Subject: Air-driven transfer pump for our workshop fluid skids

Hello,

We equip truck workshops with skids that move diesel, engine oil and neutral detergent between drums, tanks and hoses. No electric drive is allowed near the diesel, so we want an air-operated double diaphragm pump. We need 3,000 a year and can pay about 350 euros each.

It should deliver at least 100 L/min of diesel with the hose open, and prime itself dry from a tank 2 m below. It must start on 2 bar of air. Closing the nozzle must simply stop it, without a relief valve. The liquid is at most 50 °C and carries grit and scale up to 2.5 mm.

The air is filtered but not oiled. The main's relief valve is set at 8.3 bar, so everything under pressure must hold that with a factor of 2.5 on yield. The pumps stand indoors, splashed with oil and wash water.

The skid fixes these points:
- four M8 studs on 102 mm across by 159 mm front to back
- suction and delivery at the front, both female 1 inch NPT, 32 and 294 mm above the deck, within 3 mm
- air hose from behind, 1/4 inch NPT
- exhaust to suit the 3/8 inch NPT silencers we stock, silencer included
- an M5 earth terminal

The bay takes a pump 260 mm wide, 220 mm deep and 350 mm high, silencer included, hoses not. One fitter lifts it in, so please stay under 11 kg. Our people must be able to change the wearing parts on a bench with ordinary hand tools.

Regards,
Workshop Equipment Purchasing

The designer's answer:

The bay and the port heights settle the stance. The delivery port sits 294 mm up, the suction port 32 mm, so the pump's middle is at 163 mm. I lay the rod across the bay, with an air motor between the two diaphragms and a liquid cap outside each. Two manifolds join the caps, above and below, with both ports facing front.

**Diameter against stroke**

Flow is area times stroke times speed. With the diaphragm's fold between radii 45 and 73 mm, the effective radius is 59 mm and the area 109 cm². A 26 mm stroke then moves 2 × 109 × 2.6 = 570 cm³ a cycle, and 100 L/min needs 175 cycles a minute. An effective diameter of 90 mm would need about 300 cycles for the same flow, and wear everything faster. One of 140 mm would push the 198 mm rim out to 220 mm, all of the bay's depth. I keep 118 mm.

At 8.3 bar the liquid pushes each cap off over the 160 mm sealing circle with 0.83 × π × 80² = 16.7 kN, or 2.1 kN on each of eight M8 bolts. At 15 N m a bolt clamps with about 15/(0.2 × 0.008) = 9.4 kN. A band clamp would open faster, but it lets the cap turn, and the caps' flanges must line up with both manifolds. So I bolt.

The diaphragm is nitrile, which suits diesel, oil and detergent at 50 °C, moulded round a nylon ply. Its rim is the cap's gasket. At the centre two curled steel plates grip it, and a 2 mm shim sets the squeeze from 2.2 to 2 mm, so the centre bolt clamps metal and not only rubber.

The rod pulls the suction side with about 1.1 kN at full vacuum. At speed it also works against air still leaving the other chamber; I estimate 7 kN, to be tested, with full air on the whole area (9.1 kN) as the ceiling. The weakest section of the 19 mm rod is its tapped end, 167 mm², which sees 42 MPa. The plates take the same pull in bending, so they are hardened 420 stainless, 5 mm thick.

**Grit and dry priming**

Flap valves are cheaper, but a 2.5 mm grain under a flap props it open. I use 25.4 mm nitrile balls, which roll as they work and seal dry on a conical seat. The seat's bore is 18 mm: 100 L/min passes at 6.5 m/s, and the shut ball carries about 250 N. Ribs in the castings stop each ball at 6 mm of lift. That leaves 3.9 mm at the seat and about 3.2 mm round a centred ball.

**Turning the rod round without a dead point**

If the rod pushed the air valve directly, a slow stroke could leave it halfway, with both chambers connected alike. So the rod's plates push a small pilot spool, and the pilot switches air to a main spool that crosses by itself. The main spool has two diameters, 18 and 25 mm. Supply air always presses on the small end; the pilot feeds or vents the large one. The shifting force is 0.83 × π/4 × (25² − 18²) = 196 N at full pressure and 47 N at 2 bar. A return spring would also work, but would bend more than 10,000 times an hour.

The pilot trips 13 mm from the middle, and the rod has 4 mm more before a plate meets a bush. The pilot vents through its own breather, clear of back pressure in the exhaust.

For unoiled air, the main spool is acetal on PTFE rings in a honed stainless sleeve. The pilot is stainless in brass. Sleeves spare the casting from being the running surface, and can be replaced. Their bores in the body step up 1 mm at each O-ring, so no ring is dragged over a port edge.

**Castings at 350 euros**

The castings come to roughly 5 kg in aluminium. In iron they would weigh about 13 kg and break the mass limit alone. At 3,000 a year sand castings need more machining stock, while a pressure die costs much more and tends to trap gas in thick bosses, which here are bored for seals. I choose gravity die casting in A356: slides form the chambers and cap passages, and a sand core forms each manifold's bent waterway. This asks for 2° of draft, 1° in the cap passages, and stock on the joint faces. The castings are powder coated, with the earth boss left bare.

The price also decides the layout. One cap serves both sides, turned half round. The legs are stamped from 3 mm steel and close the ends of the main valve, which saves two covers and cast feet. Rod, bushes, seats, sleeves and spools are turned. Bolts, O-rings, PTFE rings, shims, bonded seals, retaining rings, plugs, breather and silencer are bought.

**From bare body to silencer**

Plugs, breather and earth screw go into the body first, then rod bushes and pilot. The main sleeve and spool slide in from the back and are closed by bumpers, gaskets and legs. One diaphragm stack is bolted to the rod, the rod passed through, and the second stack tightened against the first, at 50 N m. The caps follow, their upper flanges lined up on a flat plate. Then come the lower balls, seats and manifold, the upper seats, balls and manifold, and last the silencer, which stands between the risers under the delivery manifold.

**Against the email**

- Bay: met, 232 wide, 198 deep, 316 mm high.
- Mass: met, 9.1 kg.
- Studs, ports, air, exhaust thread and earth: met; ports at 32 and 294 mm, 10 mm foot slots on 102 × 159 mm. The silencer drawn is 68 mm long, with about 87 mm between its boss and the delivery manifold; please tell me the length of yours.
- Solids of 2.5 mm: not yet assured. At the valves a lifted ball leaning to one side leaves about 2.7 mm as drawn, but a cast cage can vary by more than that spare 0.2 mm, so it must be widened. At full overrun the outer plate's rim comes within 1.3 mm of the cap's dome; a grain caught there shortens the overrun, after the pilot has tripped, but with up to 9.1 kN behind it can dent the 4.5 mm dome. Plate or dome must be reshaped to leave more than 2.5 mm.
- Liquids and 50 °C: met by the choice of nitrile, aluminium and stainless steel.
- Splashed oil and wash water: to be tested; castings and legs are coated, but the leg gaskets are the weak spot.
- 100 L/min, priming from 2 m, starting on 2 bar, running on dry air: to be tested. I expect about 12 N of seal friction against the 47 N.
- Stopping on a closed nozzle: follows from equal areas of air and liquid; leakage to be tested.
- Factor of 2.5 on yield: to be tested. I estimate 40 MPa in the chamber walls and 49 MPa at the side bosses' roots. As cast, the body would yield at about 95 MPa, with factors of only 2.4 and 1.9, so it is heat-treated to T6, which adds to its price. That usually gives about 165 MPa, a factor of 165/49 = 3.4. The coating oven can take some of it back, so a yield of at least 2.5 × 49 = 123 MPa must be left after coating. A pressure test must then decide whether those roots still need more metal. The other pressure parts are to be tested.
- Hand tools: met for diaphragms, balls, seats, rod bushes and valve sleeves, with spanners, a torque wrench, retaining-ring pliers and a screwdriver to prise out the rod bushes. The spools' PTFE rings also need a cone to stretch them on and a sleeve to size them back, so the spares must include these or spools with rings fitted.
- 350 euros: not costed. The shared cap, the double-duty legs and the gravity dies serve it.

Some trade-offs remain. The rubber rims settle, so the cap bolts need retightening after the first run. The upper manifold bolts are M8 × 30, but the same bolts below would stand 4 mm through their lugs in the socket's way, and would first have to be backed out three turns. That would open joints full of diesel, so the lower four are M8 × 25, which puts 25 − 13 = 12 mm of thread into the cap's 13 mm lug and leaves none standing out. The leg gaskets are cut from nitrile-bonded fibre sheet, as pressboard would take up water where floors are hosed. That sheet wants a firmer squeeze than pressboard, so its seal against 8.3 bar of air under the leg bolts is to be tested.

Please don't order pumps from the model that follows yet: the ball cages and the plate or dome must be changed, and the body must pass its pressure test, before I release it.

design.py (build123d, millimetres) builds the pieces and their assembly, and ends with product, the parts list, where each made piece names the folder of its shop programs. Its other words: bodies: what moves as one, the first standing still; joins: how the copies of a body hold; joints: a tree, each at 0 in the pose drawn; holds_by: the pair that keeps a setting, or hand, or load; flexible: thin and springy; stops: copies that meet at the end of a range; followers: pushed along until they touch; order: each copy with the way it comes from, and how far; show: about six seconds of the product at work; pushed: stays until it is moved on; slings: cloth or cord fast to two bodies; yearly: how many are made in a year; spec: the ratings, loads, sizes and flows of such a product. Part 1 of 2:

FILE: design.py
"""Air-operated double diaphragm pump, 1 inch, bolted aluminium."""
from itertools import pairwise
from math import atan2, cos, degrees, hypot, radians, sin, tan

from build123d import *


# Torques: cap and manifold bolts 15 N m, the caps first, their upper flanges lined up on a flat plate; centre bolts 50 N m; leg bolts 8 N m

# Layout: the rod lies along x, the main air valve along y
AXIS_Z = 163
JOINT_Z = 106  # rod axis to each manifold joint
RISER_X = 93
BODY_X = 65  # the body's clamping faces
DIAPHRAGM_T, DIAPHRAGM_SET = 2.2, 2  # free, as drawn, and clamped
CAP_X = BODY_X + DIAPHRAGM_SET
RIM_R, BOLT_R, BOLTS = 99, 88, 8
STROKE, OVERRUN = 26, 4  # 0.57 L a cycle between the points where the pilot trips; room to turn round before each stop
ROD_STOP = STROKE / 2 + OVERRUN
DRAFT = 2
SLOPE = tan(radians(DRAFT))
PLAY = 0.1  # comes off each shaft, and twice off the acetal spool

# Threads: major diameter, pitch. All are drawn plain, and pipe threads without their taper
M5, M6, M8, M12 = (5, 0.8), (6, 1), (8, 1.25), (12, 1.25)
NPT_1 = (33.23, 2.209)  # 1-11.5 NPT liquid ports, at their faces
NPT_3_8 = (17.15, 1.411)  # 3/8-18 NPT exhaust
NPT_1_4 = (13.72, 1.411)  # 1/4-18 NPT air inlet
NPT_1_8, NPT_1_16 = (10.24, 0.941), (7.9, 0.941)  # 1/8-27 and 1/16-27 NPT plugs and breather
GAUGE = {NPT_3_8: 17.5, NPT_1_4: 17.5, NPT_1_8: 12, NPT_1_16: 10}  # depth at which each taper tap cuts to gauge; the 1/16 is a short-projection tap
M6_CLEAR, M8_CLEAR, M8_DRILL = 6.6, 9, 6.8

# Motor body: (x, radius) of the air chamber's back and of its inside
CHAMBER_BACK = [(27.5, 0), (29, 53), (54, 69), (58, RIM_R)]
CHAMBER_ROOM = [(33.5, 0), (33.5, 49.5), (56, 58), (BODY_X, 75)]
CHAMBER_LIP_R = 6  # rounds the edge of the clamping face
BOSS_FACE = [(44, 45), (50, RIM_R - 0.5)]
BOSS_R, BLEND_R = 12, 1.5
HUMP_R, HUMP_FOOT, HUMP_ANGLE = 46, (29.5, 52), 45  # a round swell from the dish up to the top and bottom bosses
NECK_R, NECK_Z, COLLAR_R, COLLAR_X = 21, 5, 23, 23
HUB_X, BUSH_D, RECESS_X, RECESS_W, RECESS_D = 36, 25, 16, 6, 26.5
BLOCK_W, BLOCK_H, BLOCK_Y = 60, 59, 57.5
VALVE_Z = -36
LEG_BOLTS, LEG_THREAD = (43, 40), 15
MUFFLER_BOSS_R, MUFFLER_BOSS_Z = 12.5, 23
EARTH_X, EARTH_Y, EARTH_Z = -23, 40, 18  # the earth terminal; its boss is masked from the powder

# Air passages
PORT_PITCH, EXHAUST_Y = 17, -22
RIGHT_PORT_Y, LEFT_PORT_Y = EXHAUST_Y - PORT_PITCH, EXHAUST_Y + PORT_PITCH
PORT_D, PORT_Z, EXHAUST_D, SIGNAL_D = 10, -28, 11, 4
PILOT_Y, PILOT_Z, PILOT_HOUSE_R, PILOT_PITCH = 27, 4, 14, 11
VALVE_BORES, PILOT_BORES = (32, 33, 34, 35, 36), (15, 16, 17, 18)  # a step for each O-ring, so that none rubs over a port
STEP_PAST, STEP_RISE, STEP_ANGLE = 2, 0.5, 30
STEP_RUN = STEP_RISE / tan(radians(STEP_ANGLE))
INLET_Z, SUPPLY_Y, SUPPLY_Z, SIGNAL_Z, VENT_BOSS_Y, PLUG_BOSS_Z = 5, 41, 24, -13, 52, 24
PLUG_L, PLUG_PROUD = 7.9, 1.5
FRONT_PLUG_Y = EXHAUST_Y - MUFFLER_BOSS_R

# Fluid cap, x from its clamping face
CAP_RIM, CAP_FLOOR, CAP_WALL, CAP_SEAT = 14, 6, 4.5, 15
DOME_R, DOME_TOP = 91, 49
MOUTH_R, MOUTH_LIP_R = 74, 3  # the round lip that the diaphragm rolls over
CHECK_X = RISER_X - CAP_X
RISER_R, RISER_TOP, HOUSE_Z = 14, 45, -72
PASSAGE_W, OUTLET_PASSAGE, INLET_PASSAGE, PASSAGE_END = 20, 29, 26, 24
LUG_Y, LUG_R, CAP_LUG_T, CAP_WEB_T = 31.5, 10, 13, 5
CAP_BOSS_R, RIB_T = 10, 4
CAP_RIBS = [(82, 2 * BOLTS, 0, (30, RIB_T)),  # middle radius, count, first angle, size: dome to rim
            (92, BOLTS, 180 / BOLTS, (9, 18)),  # bolt bosses to rim
            (81, 2, -90, (12, 66))]  # upper and lower bosses to riser

# Manifolds, z from the joint face
TUBE_R, TUBE_WALL, TUBE_Z, ELBOW_R, FLANGE_R = 22, 4.5, 25, 8, 22.5
PORT_Y, PORT_BOSS_R, PORT_LIP_R, PORT_THREAD, PORT_CORE_R = 29, 20.6, 1.5, 18, 13
PORT_MOUTH, PORT_MINOR, PIPE_TAPER, PORT_DEPTH = 33.4, 29.69, 1 / 16, 20  # 1 NPT to ASME B1.20.1: its minor diameter at the face, and its taper
PORT_END_D = NPT_1[0] - PORT_DEPTH * PIPE_TAPER  # the thread is drawn at this, the major diameter of its small end
OUTLET_LUG_T, INLET_LUG_T, SPOT_D = 16, 13, 18.5
DISC_X, DISC_R = 49, 10

# Ball checks; the balls are 80 Shore A
BALL_R, BALL_LIFT, CAGE_R = 12.7, 6, 16
CAGE_ROOF = [(CAGE_R - 0.3, 24.5), (9, 34)]  # 4 clear of the lifted ball
SEAT_D, SEAT_T, SEAT_BORE, SEAT_MOUTH, SEAT_ANGLE = 35, 6, 18, 24, 40
GLAND_D, GLAND_ANGLE = 40.5, 30  # this cone leads the seat in, and wedges its O-ring against both seat and flange
GLAND_T = (GLAND_D - SEAT_D) / 2 / tan(radians(GLAND_ANGLE))
BALL_Z = SEAT_T + BALL_R / sin(radians(SEAT_ANGLE)) - SEAT_MOUTH / 2 / tan(radians(SEAT_ANGLE))

# Rod, bushes, plates and diaphragms; the plates are hardened, as the rod pulls up to 7 kN at full speed
ROD_D, ROD_THREAD = 19, 27
ROD_WAIST, ROD_FLATS, FLATS_L = 17, 14, 10  # spanner flats, sunk so that they pass the seals
PLATE_T, PLATE_FLAT_R, PLATE_BEND_R, PLATE_BEND, PLATE_HOLE = 5, 37, 10, 60, 12.2
WASHER_D, WASHER_T, BONDED_SEAL = 24, DIAPHRAGM_SET, (12.7, 20, 1.5)  # the shim between the plates sets the squeeze, so the bolt clamps metal
DIAPHRAGM_X = BODY_X + DIAPHRAGM_SET / 2
INNER_PLATE_X, OUTER_PLATE_X = DIAPHRAGM_X - WASHER_T / 2, DIAPHRAGM_X + WASHER_T / 2
ROD_X = INNER_PLATE_X - PLATE_T
BUSH_L, BUSH_HEAD_D, BUSH_HEAD_L = 24, 32, ROD_X - ROD_STOP - HUB_X
BUSH_NECK, BARB_D, SKIRT_BORE, SKIRT_L = HUB_X - RECESS_X + 0.1, 25.6, 22, 10
SLITS, SLIT_W, SLIT_L, PRY_D = 6, 3, 8.5, 29.5
ROD_GROOVE = (23.2, 3.2)
FOLD_R, FOLD_H = (45, 73), 7.5
CENTRE_RELIEF_R = 20  # room for the squeezed rubber; a thin lip under it centres the diaphragm on the shim
BEAD_AT, BEAD_R, BEAD_H = 23, 1, 0.5
RIM_BEAD_AT, RIM_BEAD_R, RIM_GROOVE_R = 80, 1.4, 1.5
PLY_T, PLY_R = 0.3, (CENTRE_RELIEF_R, 96)

# Legs and gaskets
GASKET_T, GASKET_SIZE, GASKET_CORNER = 1.5, (57, 63), 4
GASKET_WINDOW, GASKET_NOTCH = 31, 5
LEG_Y, LEG_T, LEG_BEND_R = BLOCK_Y + GASKET_T, 3, 2.5
LEG_TOP, LEG_KNEE, LEG_HALF = (27, 157), (61.5, 57), 68
LEG_SHOULDER = 54  # a step at the knee frees the ear's bend
ARCH_R, ARCH_TOP = 32, 88
EAR_H, EAR_DROP, EAR_END, EAR_ANGLE, EAR_R, TOE_R = 24, 13, 1, 82, 4, 3
FOOT_HOLES, FOOT_SLOT, FOOT_SPAN = (102, 159), 10, 186

# Main valve: sleeve and stepped spool, areas 1.9 to 1
SPOOL_SMALL, SPOOL_LARGE, SPOOL_TRAVEL = 18, 25, 10
SPOOL_STEM, SPOOL_WAIST, SPOOL_TIP, SPOOL_BORE, SPOOL_FEEDS = 14, 17, 10, 10, (6, 14)
BUMPER_W, BUMPER_CORNER, BUMPER_T, BUMPER_SEAT = 22, 2.5, 4, (29, 2.2)  # the leg nips its corners in the sleeve's end
SPOOL_END, LAND = LEG_Y - BUMPER_T - SPOOL_TRAVEL / 2, 6
SPOOL_BORE_L = SPOOL_END + SPOOL_FEEDS[-1] + 4
SPOOL_LANDS = [(RIGHT_PORT_Y, SPOOL_SMALL), (LEFT_PORT_Y, SPOOL_LARGE), (44, SPOOL_LARGE)]
SLEEVE_STEP, SLEEVE_WAIST, SLEEVE_FEED, SLEEVE_HOLE, SLEEVE_ROW = -26, 28, 30, 2.5, 14
SLEEVE_HEAD_D, SLEEVE_HEAD_Y = 39, BLOCK_Y - 2.5  # the rear leg holds the head in its counterbore
SLEEVE_SEAT_Y = SLEEVE_HEAD_Y - 0.2  # the counterbore is deeper than the head, which must not hold the leg off its gasket
SLEEVE_RINGS = list(zip([EXHAUST_Y + k * PORT_PITCH for k in (-1.5, -0.5, 0.5, 1.5)] + [50], VALVE_BORES))
SLEEVE_PORTS = [(RIGHT_PORT_Y, PORT_D, 24), (EXHAUST_Y, PORT_D, SLEEVE_WAIST), (LEFT_PORT_Y, PORT_D, SLEEVE_WAIST), (SLEEVE_FEED, 32, 30)]
GROOVE_W, STATIC_DEPTH = 2.7, 1.6  # for 2 mm O-ring cord
GLIDE_W, GLIDE_DEPTH = 3.2, 2  # PTFE glide rings, wider than the port holes that they cross

# Pilot valve
PILOT_D, PILOT_SHOULDER, PILOT_WAIST, PILOT_TRAVEL, PILOT_HOLE = 10, 9.4, 8, 10, 1.4
PILOT_SLEEVE_X, PILOT_HEAD_D, PILOT_GALLERY = HUB_X + 3.5, 21, 13
CIRCLIP_X, CIRCLIP_T, CIRCLIP_GROOVE = HUB_X + 0.2, 1, 14.3  # DIN 471
PILOT_CLIP_X, ECLIP_T, ECLIP_GROOVE = PILOT_SLEEVE_X + PILOT_TRAVEL / 2, 1, 8  # DIN 6799
PILOT_END = ROD_X - ROD_STOP + PILOT_TRAVEL / 2 - 0.5
PILOT_RINGS = [-20, -PILOT_PITCH, PILOT_PITCH, 20]
PILOT_SLEEVE_RINGS = [(k * PILOT_PITCH, d) for k, d in zip((-1.5, -0.5, 0.5, 1.5), PILOT_BORES)]
PILOT_PORTS = [-PILOT_PITCH, 0, PILOT_PITCH]  # vent, signal, supply
FINE_GROOVE_W, FINE_DEPTH = 2, 1.25  # for 1.5 mm O-ring cord
PILOT_GLIDE_W, PILOT_GLIDE_DEPTH = 2.4, 1.5
BREATHER_THREAD, BREATHER_IN = 8, 6.5  # the pilot vents by itself, clear of the exhaust's back pressure

# Muffler, z from the end of its thread
MUFFLER_D, MUFFLER_H, MUFFLER_HEX, MUFFLER_HEX_Z = 23, 68, 24, (15, 21)
MUFFLER_IN = 10  # thread engaged

SIDES = (1, -1)
RIM_BOLTS = [(BOLT_R * cos(a), BOLT_R * sin(a)) for a in (radians((k + 0.5) * 360 / BOLTS) for k in range(BOLTS))]
LEG_HOLES = [(i * LEG_BOLTS[0] / 2, k * LEG_BOLTS[1] / 2) for k in SIDES for i in SIDES]

# The body's holes, by the side that they are drilled from: name, mouths, thread, its depth, drills (diameter, depth)
BODY_HOLES = {
    (1, 0, 0): [("right chamber port", [(HUB_X + 5, RIGHT_PORT_Y, PORT_Z)], None, 0, [(PORT_D, 33)])],
    (-1, 0, 0): [("left chamber port", [(-HUB_X, LEFT_PORT_Y, PORT_Z)], None, 0, [(PORT_D, 28)])],
    (0, -1, 0): [("leg bolts", [(x, -BLOCK_Y, VALVE_Z + z) for x, z in LEG_HOLES], M6, LEG_THREAD, [(5, 18)]),
                 ("exhaust tapping", [(0, FRONT_PLUG_Y, 0)], NPT_1_16, GAUGE[NPT_1_16], [(6.2, 13)])],
    (0, 1, 0): [("leg bolts", [(x, BLOCK_Y, VALVE_Z + z) for x, z in LEG_HOLES], M6, LEG_THREAD, [(5, 18)]),
                ("air inlet", [(PILOT_PITCH, BLOCK_Y, INLET_Z)], NPT_1_4, GAUGE[NPT_1_4], [(11.4, 19.7), (SIGNAL_D, 27)]),
                ("pilot and rod vent", [(-PILOT_PITCH, VENT_BOSS_Y, PILOT_Z)], NPT_1_8, GAUGE[NPT_1_8], [(8.5, 14), (SIGNAL_D, 42)]),
                ("earth screw", [(EARTH_X, EARTH_Y, EARTH_Z)], M5, 11, [(4.2, 13.5)]),
                ("signal to spool", [(0, BLOCK_Y, SIGNAL_Z)], None, 0, [(SIGNAL_D, 32)])],
    (0, 0, 1): [("exhaust", [(0, EXHAUST_Y, MUFFLER_BOSS_Z)], NPT_3_8, GAUGE[NPT_3_8], [(14.7, 19.7), (EXHAUST_D, 45)]),
                ("supply", [(PILOT_PITCH, SUPPLY_Y, SUPPLY_Z)], NPT_1_8, GAUGE[NPT_1_8], [(8.5, 54)]),
                ("signal from pilot", [(0, PILOT_Y, PLUG_BOSS_Z)], NPT_1_16, GAUGE[NPT_1_16], [(6.2, 13), (SIGNAL_D, 38)])],
}
RIM_THREAD = 20  # through the cap bolts' bosses

# Profiles of the turned pieces: (radius, z)
LEAD_IN = (0.6, 1.2)


def led_in(d, start, end, inside=False):
    """A diameter from start to end, with a lead-in for seals at its start."""
    rise, run = LEAD_IN
    return [(d / 2 + (rise if inside else -rise), start), (d / 2, start + (run if end > start else -run)), (d / 2, end)]


def bore_steps(rings, mouth):
    """Where each diameter of a stepped bore ends and its lead-in begins: (z, diameter)."""
    return [(z + STEP_PAST, d) for z, d in rings[:-1]] + [(mouth - STEP_RUN, rings[-1][1])]


ROD_MIDDLE = [(d / 2, s * z) for s in SIDES for d, z in [(ROD_D - PLAY, FLATS_L / 2 + 3.5), (ROD_WAIST, FLATS_L / 2 + 1)][::s]]
BUSH_OUTSIDE = [(BUSH_D / 2 - 0.5, -BUSH_L), (BARB_D / 2, -BUSH_NECK - 1), (BARB_D / 2, 0), (BUSH_HEAD_D / 2, 0), (BUSH_HEAD_D / 2, BUSH_HEAD_L)]
BARB_BACK = [((BUSH_D - PLAY) / 2 + rise, z - BUSH_NECK) for rise, z in ((1, -1), (0, 0), (0, 1), (1, 2))]  # 45 degrees, so that it can be prised out
BUSH_BORE = [(SKIRT_BORE / 2, -BUSH_L), (SKIRT_BORE / 2, SKIRT_L - BUSH_L), (ROD_D / 2, SKIRT_L + 3 - BUSH_L), (ROD_D / 2, BUSH_HEAD_L)]
SEAT_OUTSIDE = [((SEAT_D - PLAY) / 2 - inset, z) for inset, z in ((0.5, SEAT_T), (0, SEAT_T - 0.8), (0, 0))]
SEAT_INSIDE = [(SEAT_MOUTH / 2, SEAT_T), (SEAT_BORE / 2, SEAT_T - (SEAT_MOUTH - SEAT_BORE) / 2 / tan(radians(SEAT_ANGLE))), (SEAT_BORE / 2, 0)]
SLEEVE_MOUTH = [(BUMPER_SEAT[0] / 2, BLOCK_Y), (BUMPER_SEAT[0] / 2, BLOCK_Y - BUMPER_SEAT[1])]
SLEEVE_BORE = (SLEEVE_MOUTH + led_in(SPOOL_LARGE, SLEEVE_MOUTH[1][1], SLEEVE_STEP, True) + led_in(SPOOL_SMALL, SLEEVE_STEP, -SLEEVE_MOUTH[1][1], True)
               + [(r, -z) for r, z in SLEEVE_MOUTH[::-1]])
SLEEVE_RELIEF = [(SPOOL_LARGE / 2 + depth, SLEEVE_FEED + z) for depth, z in ((0, 5), (0.6, 3.5), (0.6, -3.5), (0, -5))]  # the rings pass the feed holes free
PILOT_SLEEVE_OUTSIDE = (led_in(PILOT_BORES[0] - PLAY, -PILOT_SLEEVE_X, PILOT_PORTS[0])
                        + [((d - PLAY) / 2, z) for d, *ends in zip(PILOT_BORES[1:], PILOT_PORTS, [*PILOT_PORTS[1:], HUB_X]) for z in ends]
                        + [(PILOT_HEAD_D / 2, HUB_X), (PILOT_HEAD_D / 2, PILOT_SLEEVE_X)])
PILOT_SLEEVE_BORE = led_in(PILOT_D, -PILOT_SLEEVE_X, PILOT_SLEEVE_X, True)

# Grooves of the turned pieces: middle, width, root diameter
BUSH_GROOVES = [(-BUSH_NECK / 2, BUSH_NECK, BUSH_D - PLAY), (-5, FINE_GROOVE_W, BUSH_D - 2 * FINE_DEPTH), (BUSH_HEAD_L / 2, 2, PRY_D)]
SLEEVE_COLLARS = [((a + b) / 2, b - a, d - PLAY) for (a, b), d in zip(pairwise([-BLOCK_Y - 1] + [port[0] for port in SLEEVE_PORTS] + [SLEEVE_HEAD_Y]), VALVE_BORES)]
SLEEVE_GROOVES = [(z, GROOVE_W, d - 2 * STATIC_DEPTH) for z, d in SLEEVE_RINGS] + SLEEVE_PORTS
SPOOL_GROOVES = [(z, GLIDE_W, d - 2 * GLIDE_DEPTH) for z, d in SPOOL_LANDS]
PILOT_SLEEVE_GROOVES = ([(z, FINE_GROOVE_W, d - 2 * FINE_DEPTH) for z, d in PILOT_SLEEVE_RINGS] + [(z, 4, PILOT_GALLERY) for z in PILOT_PORTS]
                        + [(-CIRCLIP_X - CIRCLIP_T / 2, CIRCLIP_T + 0.1, CIRCLIP_GROOVE)])
PILOT_GROOVES = ([(z, PILOT_GLIDE_W, PILOT_D - 2 * PILOT_GLIDE_DEPTH) for z in PILOT_RINGS] + [(0, 2 * PILOT_PITCH, PILOT_SHOULDER), (0, 17, PILOT_WAIST)]
                 + [(s * (PILOT_CLIP_X + ECLIP_T / 2), ECLIP_T + 0.05, ECLIP_GROOVE) for s in SIDES])

# Cross holes of the turned pieces: place, diameter, count, first angle
SLEEVE_HOLES = [(z, SLEEVE_HOLE, SLEEVE_ROW, 0) for z in (RIGHT_PORT_Y, LEFT_PORT_Y)] + [(EXHAUST_Y, 5, 8, 0), (SLEEVE_FEED, 5, 6, 0)]
SPOOL_HOLES = [(z, 6, 2, 90 * k) for k, z in enumerate(SPOOL_FEEDS)] + [(5.5 - SPOOL_END, 2, 2, 0)]
PILOT_SLEEVE_HOLES = [(z, PILOT_HOLE, 6, 0) for z in PILOT_PORTS]

UP = (Align.CENTER, Align.CENTER, Align.MIN)


def outline(points, radius=0, corners=()):
    """A closed outline, the listed corners rounded."""
    with BuildSketch() as sketch:
        with BuildLine():
            Polyline(points, close=True)
        make_face()
        if corners:
            fillet([sketch.vertices().sort_by_distance((*points[k], 0))[0] for k in corners], radius)
    return sketch.sketch


def turned(points, axis=Axis.Z, radius=0, corners=()):
    """A solid of revolution from (r, z) points about z, or from (x, r) points about x."""
    with BuildPart() as part:
        with BuildSketch(Plane.XZ):
            add(outline(points, radius, corners))
        revolve(axis=axis)
    return part.part


def grooved(blank, outside, grooves, holes=()):
    """A turned blank with its grooves and rings of cross holes."""
    with BuildPart() as part:
        add(blank)
        with BuildSketch(Plane.XZ):
            for z, width, root in grooves:
                with Locations((root / 2, z)):
                    Rectangle(outside, width, align=(Align.MIN, Align.CENTER))
        revolve(axis=Axis.Z, mode=Mode.SUBTRACT)
        for z, d, count, first in holes:
            with Locations((0, 0, z)), PolarLocations(0, count, first):
                Cylinder(d / 2, outside, rotation=(0, 90, 0), align=UP, mode=Mode.SUBTRACT)
    return part.part


def nose(centre, radius, root):
    """A round nose at x = centre, whose drafted flanks run back to x = root."""
    x, y = centre + radius * sin(radians(DRAFT)), radius * cos(radians(DRAFT))
    foot = y + (x - root) * SLOPE
    with BuildSketch() as sketch:
        with BuildLine():
            Polyline((x, y), (root, foot), (root, -foot), (x, -y))
            ThreePointArc((x, -y), (centre + radius, 0), (x, y))
        make_face()
    return sketch.sketch


def air_room(stock=0):
    """The inside of one air chamber, with the raised seat of the rod bush and the pilot."""
    mouth = CHAMBER_ROOM[-1][1]
    with BuildPart() as room:
        add(turned([*CHAMBER_ROOM, (BODY_X + 2, mouth + 4), (BODY_X + 2, 0)], Axis.X, 3, (1, 2)))
        with BuildSketch(Plane.YZ.offset(CHAMBER_ROOM[0][0])):
            SlotCenterPoint((PILOT_Y / 2, PILOT_Z / 2), (PILOT_Y, PILOT_Z), BUSH_HEAD_D + 5)
        extrude(amount=HUB_X + stock - CHAMBER_ROOM[0][0], taper=20, mode=Mode.SUBTRACT)
        fillet(room.faces().sort_by(Axis.X)[0].inner_wires()[0].edges(), 2)
    return room.part


def air_chamber(stock):
    """One dished end of the body, still solid, with its bolt bosses."""
    (side_y, side_z), (top_y, top_z) = RIM_BOLTS[:2]
    with BuildPart() as bosses:
        with BuildSketch(Plane.YZ.offset(BOSS_FACE[0][0] - 1)):
            ear = (top_y + 17, top_z + BOSS_R)
            add(outline([(27, 50), ear, (0, RIM_R - 3), (-ear[0], ear[1]), (-27, 50)], BOSS_R, (1, 3)))
            add(outline([(38, 48), (52, 8), (side_y + 16, side_z - 7), (side_y + 7, side_z + BOSS_R)], BOSS_R - 3, (2, 3)))
            mirror(about=Plane.YZ)
            mirror(about=Plane.XZ)
        extrude(amount=17)
        add(turned([*BOSS_FACE, *((BODY_X, r) for _, r in BOSS_FACE[::-1])], Axis.X).rotate(Axis.X, 90), mode=Mode.INTERSECT)
        fillet(bosses.faces().filter_by(GeomType.CONE).edges(), 2)
    with BuildPart() as hump:
        with Locations(Location((HUMP_FOOT[0], 0, HUMP_FOOT[1]), (0, HUMP_ANGLE, 0))):
            Cylinder(HUMP_R, 2 * HUMP_R, align=(Align.MIN, Align.CENTER, Align.CENTER))
        with Locations((HUMP_FOOT[0], 0, 30)):
            Box(20, 2 * HUMP_R, HUMP_R, align=(Align.MIN, Align.CENTER, Align.MIN), mode=Mode.INTERSECT)
        mirror(about=Plane.XY)
    with BuildPart() as chamber:
        add(turned([*CHAMBER_BACK, (BODY_X + stock, RIM_R), (BODY_X + stock, 0)], Axis.X, 2, (1, 2, 3)))
        add(hump.part)
        add(bosses.part)
        flange = chamber.faces().filter_by(GeomType.CONE).filter_by_position(Axis.X, CHAMBER_BACK[2][0], BODY_X)
        fillet([e for e in flange.edges() if e.geom_type != GeomType.CIRCLE and e.length > 8 and hypot(e.center().Y, e.center().Z) < BOLT_R + 2], BLEND_R)
    return chamber.part


def body_outside(stock=0):
    """The motor body as the two die halves form it; stock lies on the faces to be milled."""
    with BuildPart() as body:
        add(air_chamber(stock))
        with Locations((0, 0, NECK_Z)):
            add(turned([(COLLAR_X, 0), (COLLAR_X, COLLAR_R), (30, COLLAR_R), (30, 0)], Axis.X, 1.5, (1,)))
        mirror(about=Plane.YZ)
        with BuildSketch(Plane.YZ):
            with Locations((0, NECK_Z)):
                Circle(NECK_R)
            with Locations((0, PILOT_Z)):
                add(nose(PILOT_Y, PILOT_HOUSE_R, 0))  # pilot housing
        extrude(amount=30, both=True)
        with BuildSketch(Plane.YZ):
            with Locations(Location((0, PORT_Z), 180)):
                add(nose(-RIGHT_PORT_Y, PORT_D / 2 + 4.5, 0))  # wall round the right chamber's port
        extrude(amount=HUB_X + 4)
        with BuildSketch(Plane.XZ):
            with Locations((0, VALVE_Z)):
                RectangleRounded(BLOCK_W + 2 * BLOCK_Y * SLOPE, BLOCK_H + 2 * BLOCK_Y * SLOPE, 4)
        extrude(amount=BLOCK_Y + stock, both=True, taper=DRAFT)
        for x, z, radius, length in ((PILOT_PITCH, INLET_Z, 12.5, BLOCK_Y + stock), (-PILOT_PITCH, PILOT_Z, 11, VENT_BOSS_Y),
                                     (0, PILOT_Z, 9, VENT_BOSS_Y), (EARTH_X - 4, EARTH_Z - 3, 12, EARTH_Y)):
            with BuildSketch(Plane.XZ):
                with Locations(Location((x, z), 90)):
                    add(nose(0, radius, -14))
            extrude(amount=-length, taper=DRAFT)
        for x, y, radius, top in ((0, EXHAUST_Y, MUFFLER_BOSS_R, MUFFLER_BOSS_Z), (PILOT_PITCH, SUPPLY_Y, 9, SUPPLY_Z), (0, PILOT_Y, 8, PLUG_BOSS_Z)):
            with Locations(Location((x, 0), 90 if y > 0 else -90)):
                add(upright_boss(abs(y), radius, top))
    return body.part


def upright_boss(reach, radius, top):
    """A boss that stands on the valve block and runs back to the parting plane."""
    with BuildPart() as boss:
        with BuildSketch(Plane.XY.offset(-10)):
            add(nose(reach, radius, 0))
        extrude(amount=top + 15)
        split(bisect_by=Plane((reach, 0, top), z_dir=(SLOPE, 0, 1)), keep=Keep.BOTTOM)
        fillet(boss.faces().sort_by(Axis.Z)[-1].edges().sort_by(Axis.X)[1:], 1.5)
    return boss.part


def make_body():
    with BuildPart() as room:
        add(air_room())
        lip = [(CHAMBER_ROOM[-2][0] + 1, 0), *CHAMBER_ROOM[-2:], (BODY_X, RIM_R), (BODY_X + 2, RIM_R), (BODY_X + 2, 0)]
        add(turned(lip, Axis.X, CHAMBER_LIP_R, (2,)).split(Plane.YZ.offset(BODY_X - 2)))
        with Locations(Plane.YZ.offset(BODY_X)):
            Torus(RIM_BEAD_AT, RIM_GROOVE_R)
    with BuildPart() as body:
        add(body_outside())
        add([room.part, room.part.mirror(Plane.YZ)], mode=Mode.SUBTRACT)
        with Locations([Plane((s * HUB_X, 0, 0), z_dir=(s, 0, 0)) for s in SIDES]):
            CounterSinkHole(BUSH_D / 2, BUSH_D / 2 + STEP_RISE, HUB_X, 2 * STEP_ANGLE)
        with GridLocations(2 * RECESS_X - RECESS_W, 0, 2, 1):
            Cylinder(RECESS_D / 2, RECESS_W, rotation=(0, 90, 0), mode=Mode.SUBTRACT)  # takes the bushes' barbs
        add([Plane((0, PILOT_Y, PILOT_Z), z_dir=(1, 0, 0)) * stepped_bore(PILOT_SLEEVE_RINGS, HUB_X),
             Plane((0, 0, VALVE_Z), z_dir=(0, 1, 0)) * stepped_bore(SLEEVE_RINGS, SLEEVE_SEAT_Y)], mode=Mode.SUBTRACT)
        with Locations(Plane((0, SLEEVE_SEAT_Y, VALVE_Z), z_dir=(0, 1, 0))):
            Cylinder(SLEEVE_HEAD_D / 2, BLOCK_Y - SLEEVE_SEAT_Y, align=UP, mode=Mode.SUBTRACT)
        tapped = drilling(M8, RIM_THREAD, [])
        tools = [Plane((s * BODY_X, y, z), z_dir=(s, 0, 0)) * tapped for s in SIDES for y, z in RIM_BOLTS]
        for side, holes in BODY_HOLES.items():
            for _, mouths, thread, thread_depth, drills in holes:
                tools += [Plane(mouth, z_dir=side) * drilling(thread, thread_depth, drills) for mouth in mouths]
        add(tools, mode=Mode.SUBTRACT)
    return body.part


def stepped_bore(rings, mouth):
    """A sleeve's bore, through the body from its wide end at z = mouth."""
    steps = [point for z, d in bore_steps(rings, mouth) for point in ((d / 2, z), (d / 2 + STEP_RISE, z + STEP_RUN))]
    return turned([(0, -BLOCK_Y), (steps[0][0], -BLOCK_Y), *steps, (0, mouth)])


def drilling(thread, thread_depth, drills):
    """A stepped hole down from z = 0, with 140 degree drill points."""
    with BuildPart() as hole:
        for d, depth in drills:
            add(turned([(0, 3), (d / 2, 3), (d / 2, -depth), (0, -depth - d / 2 * tan(radians(20)))]))
        if thread:
            add(turned([(0, 3), (thread[0] / 2, 3), (thread[0] / 2, -thread_depth), (0, -thread_depth)]))
    return hole.part


def ball_path():
    """The room that the cage ribs leave a ball, from the joint face up to its full lift."""
    top = BALL_Z + BALL_LIFT
    with BuildPart() as path:
        with BuildSketch(Plane.XZ):
            with BuildLine():
                Polyline((0, top + BALL_R), (0, 0), (BALL_R + 1, 0), (BALL_R + 0.3, top - 0.3))
                RadiusArc((0, top + BALL_R), (BALL_R + 0.3, top - 0.3), BALL_R + 0.3)
            make_face()
        revolve(axis=Axis.Z)
    return path.part.rotate(Axis.Z, 45)


def seat_pocket():
    """The seat's bore and its conical gland, up from a joint face."""
    return turned([(0, 0), (GLAND_D / 2, 0), (SEAT_D / 2, GLAND_T), (SEAT_D / 2, SEAT_T), (0, SEAT_T)])


def diamond():
    """The two-bolt flange: tangents from the tube to both lugs."""
    lean = (FLANGE_R - LUG_R) / LUG_Y
    across = (1 - lean ** 2) ** 0.5
    tube, lug = (FLANGE_R * across, FLANGE_R * lean), (LUG_R * across, LUG_Y + LUG_R * lean)
    with BuildSketch() as sketch:
        with BuildLine():
            for s in SIDES:
                ThreePointArc((s * tube[0], -tube[1]), (s * FLANGE_R, 0), (s * tube[0], tube[1]))
                ThreePointArc((lug[0], s * lug[1]), (0, s * (LUG_Y + LUG_R)), (-lug[0], s * lug[1]))
                for t in SIDES:
                    Line((s * tube[0], t * tube[1]), (s * lug[0], t * lug[1]))
        make_face()
    return sketch.sketch


def cap_flange(stock):
    """The cap's upper manifold flange: collar, two lugs, webs, and a wall down to the rim."""
    half, tip = LUG_Y + LUG_R + 0.5, CHECK_X + LUG_R
    with BuildSketch() as lugs:
        add(outline([(CAP_RIM, half), (CAP_RIM, -half), (tip, 0.6 - half), (tip, half - 0.6)], 7, (2, 3)))
        with Locations((CHECK_X, 0)):
            Circle(FLANGE_R)
    with BuildPart() as flange:
        for plan, thick in ((Pos(CHECK_X, 0) * diamond(), CAP_WEB_T), (lugs.sketch, CAP_LUG_T)):
            with BuildSketch(Plane.XY.offset(JOINT_Z + stock)):
                add(plan)
            extrude(amount=-thick - 3)
            underside = Plane((CHECK_X, 0, JOINT_Z - thick), z_dir=(-SLOPE, 0, 1))
            split(bisect_by=underside)
    with BuildPart() as recess:
        Cylinder(RIM_R - 2, 4 * CAP_RIM, rotation=(0, 90, 0))
        split(bisect_by=underside, keep=Keep.BOTTOM)
    with BuildPart() as wall:
        with BuildSketch(Plane.XY.offset(JOINT_Z + stock)):
            with BuildLine():
                back = ThreePointArc((CAP_RIM, half), (1.5, 0), (CAP_RIM, -half))
                Line(back @ 1, back @ 0)
            make_face()
        extrude(amount=-20)
        add(recess.part, mode=Mode.SUBTRACT)
        add(flange.part)
    return wall.part


def cap_outside(stock=0):
    """The fluid cap, still solid; stock lies on its three joint faces."""
    with BuildPart() as house:
        with BuildSketch(Plane.XY.offset(HOUSE_Z)):
            add(nose(CHECK_X, TUBE_R, CAP_FLOOR - 0.3))
        extrude(amount=CAP_WEB_T + 3 - JOINT_Z - HOUSE_Z)
        fillet(house.edges().group_by(Axis.Z)[-1].sort_by(Axis.X)[1:], 11)
    with BuildPart() as cap:
        with Locations((DOME_TOP - DOME_R, 0, 0)):
            Sphere(DOME_R, rotation=(0, 0, 180))
        with BuildSketch(Plane.XY.offset(JOINT_Z - CAP_LUG_T + 2)):
            add(nose(RISER_TOP - RISER_R, RISER_R, -5))
        extrude(amount=-2 * (JOINT_Z - CAP_LUG_T + 1))
        fillet([e for e in cap.faces().filter_by(GeomType.SPHERE).edges() if e.geom_type == GeomType.BSPLINE or abs(abs(e.center().Y) - RISER_R) < 2], 2)
        split(bisect_by=Plane.YZ.offset(2))
        add(house.part)
        add(turned([(-stock, 0), (-stock, RIM_R - (CAP_RIM + stock) * SLOPE), (CAP_RIM, RIM_R), (CAP_RIM, RIM_R - 3.5),
                    (CAP_FLOOR, RIM_R - 4), (CAP_FLOOR, 0)], Axis.X, 1.5, (3, 4)))
        with BuildSketch(Plane.YZ.offset(CAP_FLOOR)):
            with Locations(RIM_BOLTS):
                Circle(CAP_BOSS_R)
        extrude(amount=CAP_SEAT - CAP_FLOOR, taper=2 * DRAFT)
        for middle, count, start, size in CAP_RIBS:
            with BuildSketch(Plane.YZ.offset(CAP_FLOOR)):
                with PolarLocations(middle, count, start):
                    Rectangle(*size)
            extrude(amount=CAP_RIM - CAP_FLOOR - 0.5, taper=2 * DRAFT)
        with BuildSketch(Plane.YZ.offset(RISER_TOP - 2)):  # flow arrow
            add(outline([(2, 49), (2, 62), (4.5, 62), (0, 72), (-4.5, 62), (-2, 62), (-2, 49)]))
        extrude(amount=3)
        flange = cap_flange(stock)
        add([flange, flange.mirror(Plane.XY)])
    return cap.part


def passage(length):
    """The riser's tapered bore, from the upper flange into the dome."""
    with BuildPart() as bore:
        with BuildSketch(Plane.XY.offset(JOINT_Z + 2)):
            with Locations((CHECK_X, 0)):
                SlotOverall(length, PASSAGE_W)
        extrude(amount=PASSAGE_END - JOINT_Z - 2, taper=1)
    return bore.part


def cap_rooms():
    """The dome's inside, the outlet passage, and the inlet passage with its ball cage, two of whose ribs bridge over the ball."""
    with BuildPart() as dome:
        with Locations((DOME_TOP - DOME_R, 0, 0)):
            Sphere(DOME_R - CAP_WALL, rotation=(0, 0, 180))
        split(bisect_by=Plane.YZ.offset(-2))
    with BuildPart() as inlet:
        with Locations((CHECK_X, 0, -JOINT_Z)):
            add(turned([(0, -2), (CAGE_R + 0.4, -2), *CAGE_ROOF, (0, CAGE_ROOF[1][1])], radius=4, corners=(2,)).rotate(Axis.Z, 45))
        rib = outline([(-1.5, SEAT_T), (1.5, SEAT_T), (3, JOINT_Z), (-3, JOINT_Z)])
        with BuildSketch(Plane.XZ.shift_origin((CHECK_X, 0, -JOINT_Z))):
            add(rib)
        extrude(amount=TUBE_R, both=True, mode=Mode.SUBTRACT)
        add(passage(INLET_PASSAGE).mirror(Plane.XY))
        with BuildSketch(Plane.YZ.offset(CHECK_X).shift_origin((CHECK_X, 0, -JOINT_Z))):
            add(rib)
        extrude(amount=TUBE_R, both=True, mode=Mode.SUBTRACT)
        with Locations((CHECK_X, 0, -JOINT_Z)):
            add(ball_path())
    return dome.part, passage(OUTLET_PASSAGE), inlet.part


def make_cap():
    with BuildPart() as cap:
        add(cap_outside())
        for room in cap_rooms():
            add(room, mode=Mode.SUBTRACT)
        lip = [(-1, 0), (-1, BOLT_R), (0, BOLT_R), (0, MOUTH_R), (MOUTH_LIP_R + 0.05, MOUTH_R), (MOUTH_LIP_R + 0.05, 0)]
        add(turned(lip, Axis.X, MOUTH_LIP_R, (3,)), mode=Mode.SUBTRACT)
        with Locations((CHECK_X, 0, -JOINT_Z)):
            add(seat_pocket(), mode=Mode.SUBTRACT)
        with Locations(Plane.YZ), Locations(RIM_BOLTS):
            Hole(M8_CLEAR / 2, CAP_SEAT + 1)
        with Locations([(CHECK_X, s * LUG_Y, t * JOINT_Z) for s in SIDES for t in SIDES]):
            Hole(M8[0] / 2, CAP_LUG_T + 1)
    return cap.part


def bent_tube(radius, foot):
    """The manifold's run with both elbows, down to z = foot."""
    x, z = RISER_X - ELBOW_R, TUBE_Z - ELBOW_R
    with BuildPart() as tube:
        with BuildSketch(Plane.YZ.offset(x)):
            with Locations((0, TUBE_Z)):
                Circle(radius)
            split(bisect_by=Plane.XZ.offset(-z), keep=Keep.BOTTOM)
        revolve(axis=Axis((x, 0, z), (0, 1, 0)), revolution_arc=90)
        with Locations((RISER_X, 0, foot)):
            Cylinder(radius, z - foot, rotation=(0, 0, 180), align=UP)
        mirror(about=Plane.YZ)
        with Locations((0, 0, TUBE_Z)):
            Cylinder(radius, 2 * x, rotation=(0, 90, 0))
    return tube.part


def manifold_outside(lug, stock=0):
    """A manifold, still solid; stock lies on the flanges and the port's face."""
    reach = LUG_Y + LUG_R + 1
    with BuildPart() as flange:
        extrude(diamond(), TUBE_Z, both=True)
        add(turned([(0, -2 * stock), (reach, -stock), (reach, lug + 0.9), (0, lug + 2.4)]), mode=Mode.INTERSECT)
        fillet(flange.faces().sort_by(Axis.Z)[-1].edges().filter_by(lambda e: e.center().length > FLANGE_R + 2), 2)
    with BuildPart() as manifold:
        add(bent_tube(TUBE_R, 1))
        with BuildSketch(Plane.XZ):  # cheeks that fill the elbows' throats
            with GridLocations(2 * (RISER_X - ELBOW_R), 0, 2, 1), Locations((0, TUBE_Z - ELBOW_R)):
                RectangleRounded(2 * ELBOW_R, 2 * ELBOW_R, 5)
        extrude(amount=TUBE_R - 0.2, both=True, taper=DRAFT)
        with Locations((RISER_X, 0), (-RISER_X, 0)):
            add(flange.part)
        with Locations(Location((0, 0, TUBE_Z), (90, 0, 0))):
            Cone(PORT_BOSS_R + PORT_Y * SLOPE, PORT_BOSS_R - stock * SLOPE, PORT_Y + stock, align=UP)
        fillet(manifold.edges(Select.LAST).filter_by(GeomType.BSPLINE), 4)
        if lug == INLET_LUG_T:
            with Locations(Location((DISC_X, 0, TUBE_Z), (90, 0, 0))):
                add(turned([(0, 0), (DISC_R + 2, 0), (DISC_R, TUBE_R + 1), (0, TUBE_R + 1)], radius=0.8, corners=(2,)))
    return manifold.part


def manifold_room(caged):
    """The waterway. Each outlet ball is shut in by two side ribs and an arch that comes down to the floor of the run."""
    with BuildPart() as room:
        add(bent_tube(TUBE_R - TUBE_WALL, SEAT_T + 3))
        with Locations((RISER_X, 0, -4), (-RISER_X, 0, -4)):
            Cylinder(CAGE_R if caged else SEAT_MOUTH / 2, TUBE_Z - ELBOW_R, align=UP)
        with Locations(Location((0, 0, TUBE_Z), (90, 0, 0))):
            with Locations((0, 0, PORT_Y - PORT_THREAD)):  # a pad that gives the pipe its full length of thread
                Cone(PORT_BOSS_R, PORT_BOSS_R + 10, 10, align=UP, mode=Mode.SUBTRACT)
            Cylinder(PORT_CORE_R, PORT_Y + 4, align=UP)
        if caged:
            with Locations((RISER_X, 0, SEAT_T), (-RISER_X, 0, SEAT_T)):
                Box(RIB_T, 2 * TUBE_R, TUBE_Z - 2 * SEAT_T, align=UP, mode=Mode.SUBTRACT)
            with BuildSketch(Plane.XY.offset(SEAT_T)), GridLocations(2 * RISER_X, 0, 2, 1):
                SlotOverall(2 * TUBE_R, RIB_T)
            extrude(amount=2 * TUBE_R, mode=Mode.SUBTRACT)
            with Locations((RISER_X, 0, 0), (-RISER_X, 0, 0)):
                add(ball_path())
    return room.part


def manifold(lug, caged):
    with BuildPart() as part:
        add(manifold_outside(lug))
        fillet(part.faces().filter_by(Plane.XZ).sort_by(Axis.Y)[0].edges(), PORT_LIP_R)
        add(manifold_room(caged), mode=Mode.SUBTRACT)
        with Locations((0, 0, lug)), GridLocations(2 * RISER_X, 2 * LUG_Y, 2, 2):
            Cylinder(SPOT_D / 2, TUBE_Z, align=UP, mode=Mode.SUBTRACT)
            Hole(M8_CLEAR / 2)
        with Locations(Location((0, -PORT_Y, TUBE_Z), (90, 0, 0))):
            CounterSinkHole(PORT_END_D / 2, PORT_MOUTH / 2, PORT_DEPTH, 90)
        if caged:
            with Locations((RISER_X, 0, 0), (-RISER_X, 0, 0)):
                add(seat_pocket(), mode=Mode.SUBTRACT)
    return part.part


def make_outlet_manifold():
    return manifold(OUTLET_LUG_T, True)


def make_inlet_manifold():
    return manifold(INLET_LUG_T, False)


FOLD_L = hypot(LEG_KNEE[0] - LEG_TOP[0], LEG_TOP[1] - LEG_KNEE[1])
FOLD_ANGLE = degrees(atan2(LEG_KNEE[0] - LEG_TOP[0], LEG_TOP[1] - LEG_KNEE[1]))
EAR = [(0, 0), (0, EAR_H - EAR_DROP), (EAR_DROP, EAR_H), (FOLD_L, EAR_END), (FOLD_L, 0)]  # along the fold, out from the bend


def make_leg():
    """Its back lies on y = 0, its feet on z = 0; ears and feet fold toward -y."""
    outer = LEG_BEND_R + LEG_T
    toe, slot = LEG_Y - FOOT_SPAN / 2, LEG_Y - FOOT_HOLES[1] / 2
    down = Vector(sin(radians(FOLD_ANGLE)), 0, -cos(radians(FOLD_ANGLE)))
    out = Vector(-down.Z, 0, down.X)
    top = Vector(LEG_TOP[0], -outer, LEG_TOP[1])
    ear = Plane(top + out * outer, down, -out)
    with BuildPart() as leg:
        with BuildSketch(Plane.XZ):
            add(outline([(0, outer), (LEG_HALF, outer), (LEG_HALF, LEG_SHOULDER), LEG_KNEE, LEG_TOP, (0, LEG_TOP[1])]))
            SlotOverall(2 * ARCH_TOP, 2 * ARCH_R, rotation=90, mode=Mode.SUBTRACT)
        extrude(amount=LEG_T)
        fold = Axis(top, down)
        revolve(leg.faces().sort_by(Axis((0, 0, 0), out)).filter_by(Plane(top, z_dir=out))[-1], fold, EAR_ANGLE)
        add(extrude(ear * outline(EAR, EAR_R, (1, 2)), LEG_T, -out, mode=Mode.PRIVATE).rotate(fold, EAR_ANGLE - 90))
        revolve(leg.faces().sort_by(Axis.Z)[0], Axis((0, -outer, outer), (-1, 0, 0)), 90)
        with BuildSketch():
            add(outline([(ARCH_R, -outer), (ARCH_R, toe), (LEG_HALF, toe), (LEG_HALF, -outer)], TOE_R, (1, 2)))
            SlotCenterPoint((FOOT_HOLES[0] / 2, toe), (FOOT_HOLES[0] / 2, slot), FOOT_SLOT, mode=Mode.SUBTRACT)
        extrude(amount=LEG_T)
        mirror(about=Plane.YZ)
        with Locations(Plane.XZ), Locations([(x, AXIS_Z + VALVE_Z + z) for x, z in LEG_HOLES]):
            Hole(M6_CLEAR / 2, LEG_T)
    return leg.part


def make_gasket():
    """A notch leads the pilot's signal to the spool's large end, whichever way up it is fitted."""
    with BuildPart() as gasket:
        with BuildSketch():
            RectangleRounded(*GASKET_SIZE, GASKET_CORNER)
            Circle(GASKET_WINDOW / 2, mode=Mode.SUBTRACT)
            SlotCenterPoint((0, 0), (0, SIGNAL_Z - VALVE_Z), GASKET_NOTCH, mode=Mode.SUBTRACT)
            with Locations(LEG_HOLES):
                Circle(M6_CLEAR / 2, mode=Mode.SUBTRACT)
        extrude(amount=GASKET_T / 2, both=True)
    return gasket.part


def make_bumper():
    """It stops the spool; the signal passes its flats."""
    with BuildPart() as bumper:
        with BuildSketch():
            RectangleRounded(BUMPER_W, BUMPER_W, BUMPER_CORNER)
        extrude(amount=BUMPER_T)
    return bumper.part


def folded_disc(bore, rim, thick):
    """A layer of the diaphragm between two radii; its fold bulges toward the liquid, +z."""
    inner, outer = FOLD_R
    with BuildPart() as disc:
        with BuildSketch(Plane.XZ):
            with BuildLine() as middle:
                Line((bore, 0), (inner, 0))
                ThreePointArc((inner, 0), ((inner + outer) / 2, FOLD_H), (outer, 0))
                Line((outer, 0), (rim, 0))
                fillet(middle.vertices().sort_by(Axis.X)[1:3], 4)
            trace(line_width=thick)
        revolve(axis=Axis.Z)
        with Locations(RIM_BOLTS):
            Hole(M8_CLEAR / 2)
    return disc.part


def make_ply():
    """The cloth that keeps the fold from ballooning under the exhaust's back pressure."""
    return folded_disc(*PLY_R, PLY_T)


def diaphragm_outside():
    """The plates grip its cloth and squeeze the bead that seals the centre; the rim's bead keys into the body."""
    with BuildPart() as diaphragm:
        add(folded_disc(WASHER_D / 2, RIM_R - 0.5, DIAPHRAGM_T))
        with Locations((0, 0, -PLY_T / 2)):
            Cylinder(CENTRE_RELIEF_R, DIAPHRAGM_T, align=UP, mode=Mode.SUBTRACT)
        with Locations((0, 0, DIAPHRAGM_T / 2 + BEAD_H - BEAD_R)):
            Torus(BEAD_AT, BEAD_R)
        with Locations((0, 0, -DIAPHRAGM_T / 2)):
            Torus(RIM_BEAD_AT, RIM_BEAD_R)
    return diaphragm.part


def make_diaphragm():
    with BuildPart() as diaphragm:
        add(diaphragm_outside())
        add(make_ply(), mode=Mode.SUBTRACT)
    return diaphragm.part


def make_plate():
    """It bears on the rubber at z = 0; its rim curls away further than the fold can follow."""
    with BuildPart() as plate:
        with BuildSketch(Plane.XZ):
            with BuildLine():
                face, back = (CenterArc((PLATE_FLAT_R, PLATE_T + PLATE_BEND_R), r, -90, PLATE_BEND) for r in (PLATE_BEND_R + PLATE_T, PLATE_BEND_R))
                add([face, back])
                Polyline(face @ 1, ((face @ 1).X, (back @ 1).Y), back @ 1)
                Polyline(face @ 0, (PLATE_HOLE / 2, 0), (PLATE_HOLE / 2, PLATE_T), back @ 0)
            make_face()
        revolve(axis=Axis.Z)
    return plate.part


def chamfered_bar(d, end):
    """A bar from -end to end, with lead-ins for seals."""
    r, (rise, run) = d / 2, LEAD_IN
    return turned([(0, -end), (r - rise, -end), (r, run - end), (r, end - run), (r - rise, end), (0, end)])


def make_rod():
    with BuildPart() as rod:
        add(chamfered_bar(ROD_D - PLAY, ROD_X))
        with Locations([Plane((0, 0, s * ROD_X), z_dir=(0, 0, s)) for s in SIDES]):
            add(drilling(M12, ROD_THREAD, [(M12[0] - M12[1], ROD_THREAD + 4)]), mode=Mode.SUBTRACT)
        add(turned(ROD_MIDDLE), mode=Mode.SUBTRACT)
        with GridLocations(ROD_FLATS + ROD_D, 0, 2, 1):
            Box(ROD_D, ROD_D, FLATS_L, mode=Mode.SUBTRACT)
    return rod.part


def make_bush():
    """Its head bears on the body at z = 0, carries the rod seal and has a groove to prise it out by; its slit skirt snaps into the body's recess."""
    with BuildPart() as bush:
        add(grooved(turned(BUSH_OUTSIDE + BUSH_BORE[::-1]), BUSH_D, BUSH_GROOVES))
        with Locations((0, 0, BUSH_HEAD_L / 2)):
            Cylinder(ROD_GROOVE[0] / 2, ROD_GROOVE[1], mode=Mode.SUBTRACT)
        add(turned(BARB_BACK), mode=Mode.SUBTRACT)
        with Locations((0, 0, -BUSH_L)), PolarLocations(SKIRT_BORE / 2, SLITS):
            Box(SKIRT_BORE / 2, SLIT_W, SLIT_L, align=UP, mode=Mode.SUBTRACT)
    return bush.part


def make_seat():
    return turned(SEAT_OUTSIDE[::-1] + SEAT_INSIDE)


def make_ball():
    with BuildPart() as ball:
        Sphere(BALL_R)
    return ball.part

def make_valve_sleeve():
    outside = [((SLEEVE_HEAD_D - PLAY) / 2, z) for z in (-BLOCK_Y, BLOCK_Y)]
    return grooved(turned(outside + SLEEVE_BORE[:4] + SLEEVE_RELIEF + SLEEVE_BORE[4:]), SLEEVE_HEAD_D, SLEEVE_COLLARS + SLEEVE_GROOVES, SLEEVE_HOLES)


def make_spool():
    """Supply air runs through its bore from the waist to the small end."""
    with BuildPart() as spool:
        for d, (start, end) in zip((SPOOL_STEM, SPOOL_WAIST, SPOOL_TIP), pairwise([-SPOOL_END, LEFT_PORT_Y, SPOOL_LANDS[-1][0], SPOOL_END])):
            with Locations((0, 0, start)):
                Cylinder(d / 2, end - start, align=UP)
        for z, d in SPOOL_LANDS:
            with Locations((0, 0, z)):
                Cylinder(d / 2 - PLAY, LAND)
        with Locations(Plane((0, 0, -SPOOL_END), z_dir=(0, 0, -1))):
            add(drilling(None, 0, [(SPOOL_BORE, SPOOL_BORE_L)]), mode=Mode.SUBTRACT)
    return grooved(spool.part, SPOOL_LARGE, SPOOL_GROOVES, SPOOL_HOLES)


def make_pilot_sleeve():
    return grooved(turned(PILOT_SLEEVE_OUTSIDE + PILOT_SLEEVE_BORE[::-1]), PILOT_HEAD_D, PILOT_SLEEVE_GROOVES, PILOT_SLEEVE_HOLES)


def make_pilot():
    return grooved(chamfered_bar(PILOT_D - PLAY, PILOT_END), PILOT_D, PILOT_GROOVES)


def make_muffler():
    # Its porous lining is left out
    low, high = MUFFLER_HEX_Z
    with BuildPart() as muffler:
        with BuildSketch(Plane.XY.offset(low)):
            RegularPolygon(MUFFLER_HEX / 2, 6, major_radius=False)
        extrude(amount=high - low)
        add(turned([(0, low), (MUFFLER_HEX / 2, low), (MUFFLER_HEX / 2 + 5, (low + high) / 2), (MUFFLER_HEX / 2, high), (0, high)]), mode=Mode.INTERSECT)
        r = MUFFLER_D / 2
        add(turned([(NPT_3_8[0] / 2, 0), (NPT_3_8[0] / 2, high), (r, high), (r, MUFFLER_H), (r - 1.5, MUFFLER_H), (r - 1.5, MUFFLER_H - 0.5),
                    (0, MUFFLER_H - 0.5), (0, 0)], radius=0.8, corners=(3,)))
        add(turned([(0, 0), (5, 0), (5, high), (r - 1, high), (r - 1, MUFFLER_H - 2), (0, MUFFLER_H - 2)]), mode=Mode.SUBTRACT)
        for row in range(9):
            with Locations((0, 0, high + 6 + 4 * row)), PolarLocations(r, 4, 45 * row):
                Cylinder(1.4, 4, rotation=(0, 90, 0), mode=Mode.SUBTRACT)
    return muffler.part


def make_breather():
    # Its sintered disc is left out
    with BuildPart() as breather:
        with BuildSketch():
            RegularPolygon(6, 6, major_radius=False)
        extrude(amount=5)
        Cylinder(NPT_1_8[0] / 2, BREATHER_THREAD, rotation=(180, 0, 0), align=UP)
        Hole(3)
    return breather.part


def make_earth_screw():
    # Its cross recess is left out
    return turned([(0, -10), (M5[0] / 2, -10), (M5[0] / 2, 0), (4.75, 0), (4.75, 3.7), (0, 3.7)], radius=2, corners=(4,))


def make_flange_bolt(d, length):
    flats, flange, head = {6: (10, 14.2, 6.6), 8: (13, 18, 8.1)}[d]  # DIN 6921 without its serrations
    with BuildPart() as bolt:
        with BuildSketch():
            RegularPolygon(flats / 2, 6, major_radius=False)
        extrude(amount=head)
        Cone(flats / 2 + 1.7 * head, flats / 2 - 0.3, head, align=UP, mode=Mode.INTERSECT)
        add(turned([(0, -length), (d / 2 - 0.6, -length), (d / 2, 0.6 - length), (d / 2, 0), (flange / 2, 0), (flange / 2, 1.1), (d / 2, 2.6), (0, 2.6)]))
    return bolt.part


def make_centre_bolt():
    with BuildPart() as bolt:
        with BuildSketch():
            RegularPolygon(9, 6, major_radius=False)
        extrude(amount=7.5)
        Cylinder(M12[0] / 2, 35, rotation=(180, 0, 0), align=UP)
    return bolt.part


def make_plug(d, key):
    with BuildPart() as plug:
        Cylinder(d / 2, PLUG_L, rotation=(180, 0, 0), align=UP)  # its taper is left out
        chamfer(plug.edges().filter_by(GeomType.CIRCLE), 0.5)
        with BuildSketch():
            RegularPolygon(key / 2, 6, major_radius=False)
        extrude(amount=-3, mode=Mode.SUBTRACT)
    return plug.part


def make_ring(bore, outside, thick, gap=0):
    # A washer or, with a gap, a retaining ring without its lugs
    with BuildPart() as ring:
        with BuildSketch():
            Circle(outside / 2)
            Circle(bore / 2, mode=Mode.SUBTRACT)
            if gap:
                Rectangle(gap, outside, align=(Align.CENTER, Align.MAX), mode=Mode.SUBTRACT)
        extrude(amount=thick)
    return ring.part


def make_o_ring(bore, cord):
    with BuildPart() as ring:
        Torus((bore + cord) / 2, cord / 2)
    return ring.part


def make_glide_ring(d, depth, width):
    # The PTFE ring and the O-ring that presses it outward are drawn as one, free
    wall, cord = depth / 4, 0.9 * depth
    with BuildPart() as ring:
        with Locations((0, 0, -width / 2)):
            add(make_ring(d - 2 * wall - 2 * PLAY, d, width))
        Torus(d / 2 - wall - cord / 2, cord / 2)
    return ring.part


def along_x(side, x, y=0, z=0):
    """A place from the rod's middle, the piece's z pointing out to that side."""
    return Location((side * x, y, AXIS_Z + z), (0, side * 90, 0))


def along_y(side, y, x=0, z=VALVE_Z):
    """A place from the rod's middle, the piece's z pointing to the back (1) or the front (-1)."""
    return Location((x, side * y, AXIS_Z + z), (-side * 90, 0, 0))


if __name__ == "__main__":
    cap, leg, gasket, diaphragm, plate = make_cap(), make_leg(), make_gasket(), make_diaphragm(), make_plate()
    ply, bush, seat, ball = make_ply(), make_bush(), make_seat(), make_ball()
    cap_bolt, manifold_bolt, leg_bolt, plug = make_flange_bolt(8, 35), make_flange_bolt(8, 30), make_flange_bolt(6, 16), make_plug(NPT_1_16[0], 4)
    checks = [Pos(s * RISER_X, 0, AXIS_Z + t * JOINT_Z) for t in (-1, 1) for s in SIDES]  # inlet right, left; outlet right, left
    spool_at, pilot_at = SPOOL_TRAVEL / 2, -PILOT_TRAVEL / 2  # large end vented, right chamber fed
    sleeve_rings = [along_y(1, y) * make_o_ring(d - 4, 2) for y, d in SLEEVE_RINGS]
    pilot_sleeve_rings = [along_x(1, x, PILOT_Y, PILOT_Z) * make_o_ring(d - 3, 1.5) for x, d in PILOT_SLEEVE_RINGS]
    assembly = Compound(children=[
        Location((0, 0, AXIS_Z)) * make_body(),  # Motor body-1
        Location((CAP_X, 0, AXIS_Z)) * cap,  # Fluid cap-1
        Location((-CAP_X, 0, AXIS_Z), (0, 0, 180)) * cap,  # Fluid cap-2
        Location((0, 0, AXIS_Z + JOINT_Z)) * make_outlet_manifold(),  # Outlet manifold-1
        Location((0, 0, AXIS_Z - JOINT_Z), (0, 180, 0)) * make_inlet_manifold(),  # Inlet manifold-1
        Location((0, LEG_Y, 0), (0, 0, 180)) * leg,  # Leg-1
        Location((0, -LEG_Y, 0)) * leg,  # Leg-2
        *[Location((0, s * (BLOCK_Y + GASKET_T / 2), AXIS_Z + VALVE_Z), (90, 0, 0)) * gasket for s in SIDES],  # Gasket
        along_x(1, 0) * make_rod(),  # Rod-1
        *[along_x(s, HUB_X) * bush for s in SIDES],  # Rod bush
        *[along_x(s, HUB_X + BUSH_HEAD_L / 2) * make_o_ring(19, 2.5) for s in SIDES],  # Rod O-ring
